Hand-over note: wheel bearing for a trailer axle builder

I visited an axle builder who fits two opposed bearings in each hub of a braked farm and road trailer. They want a second source for the tapered roller bearing cone: the inner ring with its rollers, delivered as one unit without the cup. Volume is 500,000 a year. They want a factory cost of no more than €3.00 each.

The cone goes on a fixed 2 inch spindle, to ABMA 19.2. These sizes are given:
- Bore 50.800 to 50.813 mm, ring width 22.225 mm.
- Spindle shoulder 62 mm across, with a 3.5 mm fillet. The nut's washer is 56 mm across.
- Their cup stays: 82.550 mm outside, 16.510 mm wide, raceway at 11.5 degrees to the axis and about 78 mm across at its open end. They have no toleranced gauge diameter and will send a master cup.
- Cone and cup together must measure 21.590 mm, +0.2/0, from the cone's back face to the cup's far face.

Nothing may stand behind the back face, where the seal sits, or more than 3 mm past the front face.

Overloaded trailers hit kerbs, so they ask for a static radial rating of at least 85 kN (ISO 76). For life they ask for a dynamic radial rating of at least 60 kN (ISO 281). The bearing runs in grease beside a drum brake, at up to 120 °C, with peaks of 150 °C on long descents.

Fitters pull the hub off for brake work and handle the greased cone bare. It must stay in one piece, with no loose rollers.

The maker is a rolling-bearing works. Its lathes have no slanted tools, and the side cams of its press run only along two directions at right angles.

## Design

**What the cup and the spindle leave me**

The cup and the spindle are fixed, so I work in the space between them. With z = 0 at the cone's back face, the assembled width puts the cup between z = 5.08 and 21.59. Its raceway is about 78 mm across at the open end, so at 11.5 degrees its cone closes on the axis near 5.08 + 39/tan 11.5° = 197 mm. For the rollers to roll without sliding, the inner raceway and every roller must share that apex.

The static rating is the hard case. ISO 76 puts five times the mean load on the most loaded roller. I want some margin over 85 kN, so I design for 94 kN.

**How thick a roller, and how many**

The angle of the inner raceway sets the roller's thickness. At 9 degrees the rollers have a half angle of 1.25 degrees and are 8.5 mm thick at the large end and 7.8 mm at the small end. The ring wall is 2.7 mm at the small end of the raceway, and 2.4 mm under the relief groove there. At 8.5 degrees the rollers would be fatter, but the wall would fall to 1.1 mm. At 9.5 degrees the rollers would be about 6.5 mm thick, and filling the circle as well would take about 27 of them. Each one has to be headed, hardened and ground, so the cost aim speaks for the fatter roller.

The cup's width sets the length. Rollers 16.2 mm long touch the cup only between about z = 6.2 and 21.1, inside its two faces.

I take 21 rollers. ISO 76 gives 44 × (1 − 0.12) × 21 × 14.6 × 8.17 × cos 11.5° = 95 kN, where 14.6 mm is the raceway's length. Eighteen would give 81 kN and fail. Twenty-three would cut the bars between rollers from 3.2 to 2.3 mm and add two rollers to the cost. Twenty would give 90 kN and suit the press better, as I explain below, but I prefer the margin.

At 94 kN the most loaded roller carries 5 × 94,000 / (21 × cos 11.5°) = 22.8 kN. At the customer's 85 kN it carries 20.7 kN, or 1,415 N per mm of raceway. With an effective radius of 3.6 mm, that is an even contact pressure of 3.8 GPa.

A straight line contact would peak at its ends. By Palmgren's formula the contact closes by 3.84 × 10⁻⁵ × 20,700^0.9 / 14.6^0.8 = 0.034 mm. I therefore grind the roller flank to fall 0.02 mm at each end and the raceway 0.015 mm, so that the load falls off toward the ends. The price is more pressure in the middle, which I estimate at 4.2 GPa under the full 94 kN.

**The rib that steers the rollers**

The two raceways differ by 2.5 degrees, so they squeeze each roller toward its large end with 20.7 kN × sin 2.5° = 0.9 kN. A large rib on the ring takes that force, and this contact slides. The rib face stands square to the raceway and the roller's end is a sphere. If the sphere's radius equalled the 195.2 mm from apex to rib, the contact would sit at the rib's root, where the grinding relief has to be. I use 0.76 of that distance, 148 mm. Contact then falls 1.0 mm above the raceway, clear of the undercut, which ends at 0.6 mm, and well below the rim at 2.5 mm. The sphere also leaves a wedge for the grease's oil.

At the other end a small rib, 0.85 mm high, stops the rollers when the cone is handled. A seated roller clears it by just under 0.4 mm.

**Keeping 21 rollers on a bare ring**

Twenty-five rollers would fit without a cage and give more capacity. But neighbours would rub, and all of them would drop out when the hub comes off. So there is a cage. A moulded polyamide one would be cheap, but 120 °C with peaks of 150 °C is too hot for it over years. A machined brass one would break the cost aim. I choose one pressing in 1.2 mm DC01 steel.

The cage is a cone at 11.15 degrees. When centred, it runs 1.1 to 1.2 mm inside the cup, and its bars lie outside the roller centres. The windows are 0.5 to 0.65 mm narrower than the rollers, so a roller stands out through its window but can't pass. The bars bear on the rollers with narrow faces coined at 24 degrees, with 0.12 mm of play. A seated roller can lift 0.12/sin 24° = 0.3 mm, or about 0.4 mm once the set is pulled against the small rib. Pushing the cage sideways can double that on one side, close to the rib's height, but the rollers opposite are then pinned to the raceway and should hold the ring.

The same rib blocks assembly. I could snap the rollers over it, but that would risk scoring them. Instead the cage is made 0.6 mm open on the radius at its small end. Each roller can then tip out about 0.9 mm and pass the rib, and the cage is closed afterwards. This needs soft steel.

An inward flange stiffens the small end. Its 61.6 mm hole clears the 56 mm washer, and it ends 1.8 mm past the ring's front face.

**Making half a million**

The ring is 16MnCr5, hot-forged near its shape, turned in two chuckings, carburised and ground. Through-hardened steel would save furnace time, but a 2.4 mm wall that takes kerb blows should have a tough core. A 0.8 mm case from both sides leaves at least 0.8 mm of core at the thinnest place. The highest shear lies only about 0.2 mm deep, so the case still covers it after 0.15 mm is ground off. The raceway has a relief groove at each end for the wheel. The groove at the large rib goes on behind the rib's face. Our lathes have no slanted tool for that undercut, so it is turned in two straight cuts: the groove square to the axis, and the part behind the rib along it. The back corner of the bore has a 4.2 mm radius, because grinding bore and face eats into it and it must still clear the 3.5 mm fillet.

At 10.5 million a year the rollers are cold-headed from 100Cr6 wire, tumbled, through-hardened, ground on the flank and large end, and polished. A recess in the large end leaves only a ring to grind.

The cage is blanked, drawn, pierced, punched and coined in a transfer press. Twenty-one windows make seven strokes of three. Windows five pitches apart stand at 85.7 degrees, so two of the three punches work about 4 degrees off square on our cams. Twenty windows would avoid that. With twenty-one, the sides of the windows pierced off square lean by 1.2 × tan 4.3° = 0.09 mm, which the model doesn't show. Trial pressings must prove that coining trues them; otherwise the windows must be pierced one at a time.

Nothing is bought in but steel, wire, coil and oil.

**Assembly**

The open cage stands on its small end. One roller goes into each window from inside, small end down. The ring is lowered in, small rib first, and the rollers tip out to let it pass. A conical die closes the cage. The unit is checked for free turning and for width in the master cup, then oiled and packed.

**Check against the brief**

- Bore, width and spindle fillet: met; bore ground to within 50.800 to 50.813 mm, width 22.225 mm, fillet cleared. The 62 mm shoulder bears on the back face, which is flat from 59.2 mm outward.
- Static rating, 85 kN: met by calculation, 95 kN. The pressure in the middle of the crowned contact is still to be tested: my 4.2 GPa at 94 kN is above the 4.0 GPa behind ISO 76. If it is also over at 85 kN, the crown must be made flatter.
- Dynamic rating, 60 kN: met by calculation, 1.1 × 86 × (14.6 × cos 11.5°)^(7/9) × 21^(3/4) × 8.17^(29/27) = 70 kN.
- Width with the cup, 21.590 mm: to be tested. Without a gauge diameter, only the master cup can prove it.
- Room: met. The cage ends 2.5 mm inside the back face and 1.8 mm past the front; with 0.3 mm of end play in its windows and 0.4 mm at the small rib, it reaches at most 2.5 mm past the front.
- Heat: the steel cage meets it. Whether ring and rollers hold their size at 150 °C is to be tested.
- One piece when handled: to be tested. With the cage centred, about 0.4 mm of lift stands against a 0.85 mm rib, but with the cage pushed aside the rollers on one side can lift almost that far. If any slip over, the guides' 0.12 mm of play must shrink.
- Cost, €3.00: not costed; this has to be done before release. The pressed cage, the near-shape blanks and the choice of fewer, fatter rollers serve it.

Some weak spots stay open. The small rib is 1.5 mm thick and hardens nearly through, so it is brittle. It carries no running load, but drop trials must show that handling doesn't chip it. The open cage lets the rollers pass that rib with little to spare, so the spread needs watching. The cage is closed without a final coining, so its play depends on how evenly the die closes it, and has to be measured on the first closed cages.

design.py (build123d, millimetres) builds the pieces and their assembly, and ends with product, the parts list, where each made piece names the folder of its shop programs. Its other words: bodies: what moves as one, the first standing still; joints: a tree, each at 0 in the pose drawn; couples: gears, screws, belts and cables; order: each copy with the way it comes from, and how far; show: about six seconds of the product at work; stands: false if it is held, hung or bolted down; mounted: what a wall, door or bench holds; set: formed after fitting; part_of: the larger machine; yearly: how many are made in a year; spec: the ratings, loads, sizes and flows of such a product; aside: pushed off its place meanwhile.

FILE: design.py
"""Tapered roller bearing cone: inner ring, rollers and pressed cage. The cup belongs to the hub."""
from math import cos, log, pi, radians, sin, tan

from build123d import *


# Raceway, rollers, cage and cup are cones with one apex on the axis; z = 0 is the ring's back face.
APEX = 197
CUP_ANGLE = 11.5
RACE_ANGLE = 9
RIB_REACH = 195.2  # from the apex to the large rib
ROLLER_CROWN, RACE_CROWN = 0.02, 0.015  # flank and raceway are ground to fall this much at each end, but drawn straight
CROWN_SHAPE = 0.98  # of their logarithmic profile, which is a full Lundberg curve at 1

# Inner ring
BORE, WIDTH = 50.8, 22.225  # ABMA 19.2 cone for a 2 inch spindle
BORE_TOLERANCE = 0.013  # all of it over size
BACK_RADIUS = 4.2  # clears a shaft fillet of 3.5 after grinding
FRONT_RADIUS = 0.8
LARGE_RIB_D, SMALL_RIB_D = 66, 57.6
RIB_EDGE = 0.5
SMALL_LIP_EDGE = 0.2  # which the rollers pass over
RIB_PLAY = 0.35  # between a seated roller and the small rib
RELIEF_DEPTH = 0.2  # of the groove at each end of the raceway
SMALL_RELIEF_WIDTH, SMALL_RELIEF_RADIUS = 0.9, 0.5
LARGE_RELIEF_WIDTH, LARGE_RELIEF_RADIUS = 1.05, 0.4
UNDERCUT_WIDTH, UNDERCUT_ANGLE, UNDERCUT_RADIUS = 0.75, 30, 0.2  # the large relief goes on behind the rib's face as a second cut

# Rollers
ROLLERS = 21
ROLLER_LENGTH = 16.2
ROLLER_EDGE = 0.5
END_RADIUS = 0.76 * RIB_REACH  # spherical large end, which meets the rib 1 above the raceway
RECESS_D, RECESS_FLOOR_D, RECESS_DEPTH = 4, 3, 0.4  # in the large end

# Cage
SHEET = 1.2
CAGE_ANGLE = 11.15
CAGE_FACE = 24
CAGE_BEND = 2.4  # outside radius
FLANGE_BORE = 61.6
LARGE_RING = 2.5  # from the windows to the rim
WINDOW_WIDE, WINDOW_NARROW = 8, 7.15
WINDOW_PLAY = 0.3  # at each end of the roller
WINDOW_CORNER = 0.5
GUIDE_ANGLE, GUIDE_PLAY = 24, 0.12  # the coined faces inside the bars, and their gap to a seated roller
SPREAD = 0.6  # the small end stands this much open, on the radius, until it is closed over the filled ring

LEAN, HEIGHT = 34, 41.5

ROLLER_TILT = (CUP_ANGLE + RACE_ANGLE) / 2
ROLLER_TAPER = (CUP_ANGLE - RACE_ANGLE) / 2
SMALL_RIB_REACH = RIB_REACH - ROLLER_LENGTH - RIB_PLAY
WINDOW_LENGTH = ROLLER_LENGTH + 2 * WINDOW_PLAY
WINDOW_REACH = RIB_REACH - ROLLER_LENGTH / 2
RIM_REACH = RIB_REACH + WINDOW_PLAY + LARGE_RING


def on_cone(angle, reach, lift=0):
    """(r, z) at `reach` from the apex along a cone of that half angle, and `lift` above it."""
    a = radians(angle)
    return reach * sin(a) + lift * cos(a), APEX - reach * cos(a) + lift * sin(a)


def at_height(angle, z, lift=0):
    """(r, z) where the cone, raised by `lift`, comes to height z."""
    return (APEX - z) * tan(radians(angle)) + lift / cos(radians(angle)), z


def rib_face(reach, r):
    """(r, z) on a rib face, which stands square to the raceway at `reach`."""
    return r, APEX - reach / cos(radians(RACE_ANGLE)) + r * tan(radians(RACE_ANGLE))


def crown(start, end, drop):
    """(place, fall) along a crown from `start` to `end`, in steps that shorten toward both ends."""
    shares = [sin(radians(a)) for a in range(-90, 91, 9)]
    return [((start + end + u * (end - start)) / 2, drop * log(1 - CROWN_SHAPE * u**2) / log(1 - CROWN_SHAPE)) for u in shares]


def corner(sketch, point):
    return sketch.vertices().sort_by_distance(point)[0]


LARGE_LIP, SMALL_LIP = rib_face(RIB_REACH, LARGE_RIB_D / 2), rib_face(SMALL_RIB_REACH, SMALL_RIB_D / 2)
SMALL_ROOT = on_cone(RACE_ANGLE, SMALL_RIB_REACH, SMALL_RELIEF_RADIUS - RELIEF_DEPTH)
RACE_ENDS = RIB_REACH - LARGE_RELIEF_WIDTH, SMALL_RIB_REACH + SMALL_RELIEF_WIDTH  # from the apex
RACEWAY = [on_cone(RACE_ANGLE, reach) for reach in RACE_ENDS]
RELIEF_RISE = LARGE_RELIEF_RADIUS - RELIEF_DEPTH
LARGE_RELIEF = on_cone(RACE_ANGLE, RACE_ENDS[0] + (LARGE_RELIEF_RADIUS**2 - RELIEF_RISE**2) ** 0.5, RELIEF_RISE)  # centre
RELIEF_END = RACEWAY[0][0], 2 * LARGE_RELIEF[1] - RACEWAY[0][1]
UNDERCUT_EDGE = rib_face(RIB_REACH, RELIEF_END[0] + UNDERCUT_WIDTH)
UNDERCUT_ROOT = RELIEF_END[0], UNDERCUT_EDGE[1] - UNDERCUT_WIDTH * tan(radians(UNDERCUT_ANGLE))


def make_inner_ring():
    bore_back, bore_front = (BORE / 2, 0), (BORE / 2, WIDTH)
    rib_back, rib_front = (LARGE_RIB_D / 2, 0), (SMALL_RIB_D / 2, WIDTH)
    with BuildPart() as ring:
        with BuildSketch(Plane.XZ) as section:
            with BuildLine():
                Polyline(SMALL_ROOT, SMALL_LIP, rib_front, bore_front, bore_back, rib_back, LARGE_LIP, UNDERCUT_EDGE, UNDERCUT_ROOT, RELIEF_END)
                RadiusArc(RELIEF_END, RACEWAY[0], LARGE_RELIEF_RADIUS)
                Line(*RACEWAY)
                RadiusArc(RACEWAY[1], SMALL_ROOT, SMALL_RELIEF_RADIUS)
            make_face()
            fillet(corner(section, bore_back), BACK_RADIUS)
            fillet(corner(section, bore_front), FRONT_RADIUS)
            fillet([corner(section, edge) for edge in (rib_back, LARGE_LIP, rib_front)], RIB_EDGE)
            fillet(corner(section, SMALL_LIP), SMALL_LIP_EDGE)
            fillet(corner(section, UNDERCUT_ROOT), UNDERCUT_RADIUS)
        revolve(axis=Axis.Z)
    return ring.part


def roller_flank(z):
    """(r, z) on the roller's cone; z = 0 is the pole of its large end."""
    return (RIB_REACH - z) * tan(radians(ROLLER_TAPER)), z


def roller_end(r):
    """(r, z) on the roller's spherical large end."""
    return r, END_RADIUS - (END_RADIUS**2 - r**2) ** 0.5


def make_roller():
    large, small, recess = roller_end(roller_flank(0)[0]), roller_flank(ROLLER_LENGTH), roller_end(RECESS_D / 2)
    with BuildPart() as roller:
        with BuildSketch(Plane.XZ) as section:
            with BuildLine():
                Polyline(large, small, (0, ROLLER_LENGTH), (0, RECESS_DEPTH), (RECESS_FLOOR_D / 2, RECESS_DEPTH), recess)
                RadiusArc(recess, large, -END_RADIUS)
            make_face()
            fillet([corner(section, large), corner(section, small)], ROLLER_EDGE)
        revolve(axis=Axis.Z)
    return roller.part


def cage_wall(depth, spread):
    """Rim and bend corner (r, z) of the cage's cone, `depth` under its outer face."""
    return Vector(on_cone(CAGE_ANGLE, RIM_REACH, -depth)), Vector(at_height(CAGE_ANGLE, CAGE_FACE - depth, spread - depth))


def window_plane(spread):
    """Touches the cone along the middle of the first window: x across it, y toward the small end."""
    rim, bend = cage_wall(0, spread)
    up = (bend - rim).normalized()
    r, z, _ = rim + up * (RIM_REACH - WINDOW_REACH)
    return Plane((r, 0, z), x_dir=(0, 1, 0), z_dir=(up.Y, 0, -up.X))


def window_corners(wide, narrow, spread):
    """Closing narrows a window's small end by the change in pitch."""
    narrow, end = narrow + 2 * pi * spread / ROLLERS, WINDOW_LENGTH / 2
    return (-wide / 2, -end), (wide / 2, -end), (narrow / 2, end), (-narrow / 2, end)


def guide_width(reach, depth):
    """Between a window's two guide faces, `depth` under its plane."""
    radius, height = reach * tan(radians(ROLLER_TAPER)), reach * sin(radians(CAGE_ANGLE - ROLLER_TILT)) - depth
    return 2 * (radius + GUIDE_PLAY - height * sin(radians(GUIDE_ANGLE))) / cos(radians(GUIDE_ANGLE))


def run_out(spread):
    """Plane along the axis at which the guide faces end: the coining punch has to pass through the large ring."""
    bore = window_plane(spread).from_local_coords((0, -WINDOW_LENGTH / 2, -SHEET)).X
    return Plane.YZ.offset((bore**2 - (WINDOW_WIDE / 2 + GUIDE_PLAY) ** 2) ** 0.5)


def pocket(spread):
    """The room of the first window, with its guide faces."""
    plane, ends = window_plane(spread), (WINDOW_REACH + WINDOW_LENGTH / 2, WINDOW_REACH - WINDOW_LENGTH / 2)
    with BuildPart() as room:
        for depth in SHEET / 2, 2 * SHEET:
            with BuildSketch(plane.offset(-depth)) as guides:
                Polygon(*window_corners(*[guide_width(reach, depth) for reach in ends], spread), align=None)
                fillet(guides.vertices(), WINDOW_CORNER)
        loft(ruled=True)
        split(bisect_by=run_out(spread), keep=Keep.BOTTOM)
        with BuildSketch(plane.offset(-SHEET / 2)) as window:
            Polygon(*window_corners(WINDOW_WIDE, WINDOW_NARROW, spread), align=None)
            fillet(window.vertices(), WINDOW_CORNER)
        extrude(amount=SHEET, both=True)
    return room.part


def make_cage(spread=0):
    (rim, outer), (inner_rim, inner) = cage_wall(0, spread), cage_wall(SHEET, spread)
    hole, window = FLANGE_BORE / 2 + spread, pocket(spread)
    with BuildPart() as cage:
        with BuildSketch(Plane.XZ) as section:
            Polygon(inner_rim, rim, outer, (hole, CAGE_FACE), (hole, CAGE_FACE - SHEET), inner, align=None)
            fillet(corner(section, outer), CAGE_BEND)
            fillet(corner(section, inner), CAGE_BEND - SHEET)
        revolve(axis=Axis.Z)
        with PolarLocations(0, ROLLERS):
            add(window, mode=Mode.SUBTRACT)
    return cage.part


POSE = Pos(0, 0, HEIGHT) * Rot(0, 90 + LEAN, 0) * Rot(0, 0, -90)
SEAT_R, SEAT_Z = on_cone(ROLLER_TILT, RIB_REACH)
SEATS = [POSE * turn * Pos(SEAT_R, 0, SEAT_Z) * Rot(0, -ROLLER_TILT, 0) for turn in PolarLocations(0, ROLLERS)]

if __name__ == "__main__":
    roller = make_roller()
    assembly = Compound(children=[
        POSE * make_inner_ring(),  # Inner ring-1
        POSE * make_cage(),  # Cage-1
        *[seat * roller for seat in SEATS],  # Roller
    ])

AXIS = Plane(POSE).z_dir
ROLLER_PLANES = {f"Roller-{n}": Plane(seat) for n, seat in enumerate(SEATS, 1)}  # z along the roller, x outward
SPIN_RATIO = sin(radians(RACE_ANGLE)) / sin(radians(ROLLER_TAPER))  # a roller's turns in its window to one turn of the cage
LIFT = 0.9  # a roller tips out so far at its small end to pass the small rib; given as a straight lift
ROLLING = {"drive": "Roller-1 spin", "friction": True, "planet": True}
STATIC_RATING = 94000  # N, radial
ROLLER_LOAD = 5 * STATIC_RATING / ROLLERS / cos(radians(CUP_ANGLE))  # ISO 76: on the most loaded roller

product = {
    "name": "Tapered roller bearing cone",
    "yearly": 500000,
    "part_of": "wheel hub",
    "stands": False,
    "mounted": ["Inner ring-1"],
    "pieces": {
        "Inner ring": {"folder": "inner_ring", "material": "case-hardening steel 16MnCr5", "finish": "ground steel"},
        "Roller": {"folder": "roller", "material": "bearing steel 100Cr6", "finish": "polished steel"},
        "Cage": {"folder": "cage", "material": "steel DC01", "finish": "steel", "set": True},
    },
    "bodies": {"ring": ["Inner ring-1"], "cage": ["Cage-1"], **{name.lower(): [name] for name in ROLLER_PLANES}},
    "joints": [  # no pins: the cage rides on the rollers, clear of the ring, and they float in its windows
        {"name": "orbit", "type": "hinge", "on": "ring", "moves": "cage", "at": POSE.position, "axis": AXIS},
        *[{"name": f"{name} spin", "type": "hinge", "on": "cage", "moves": name.lower(), "at": plane.origin, "axis": plane.z_dir}
          for name, plane in ROLLER_PLANES.items()],
    ],
    "couples": [
        {"follows": "orbit", "ratio": 1 / SPIN_RATIO, "between": ["Roller-1", "Inner ring-1"], **ROLLING},
        *[{"follows": f"{name} spin", "ratio": 1, "between": [name, "Inner ring-1"], **ROLLING} for name in list(ROLLER_PLANES)[1:]],
    ],
    "order": [  # the cage stays open while the rollers and the ring go in, and is closed after the last step
        {"put": ["Cage-1"]},
        *[{"put": [name], "path": [plane.x_dir * -5, AXIS * -30]} for name, plane in ROLLER_PLANES.items()],
        {"put": ["Inner ring-1"], "from": -AXIS, "travel": 30, "aside": {name: plane.x_dir * LIFT for name, plane in ROLLER_PLANES.items()}},
    ],
    "show": [{"move": {"Roller-1 spin": 360 * SPIN_RATIO}, "seconds": 6, "steady": True}],
    # the cup presses each roller along its whole length; only the most loaded one is listed
    "spec": {"grams": 299, "loads": [{"on": "Roller-1", "newtons": ROLLER_LOAD, "way": -ROLLER_PLANES["Roller-1"].x_dir}]},
}
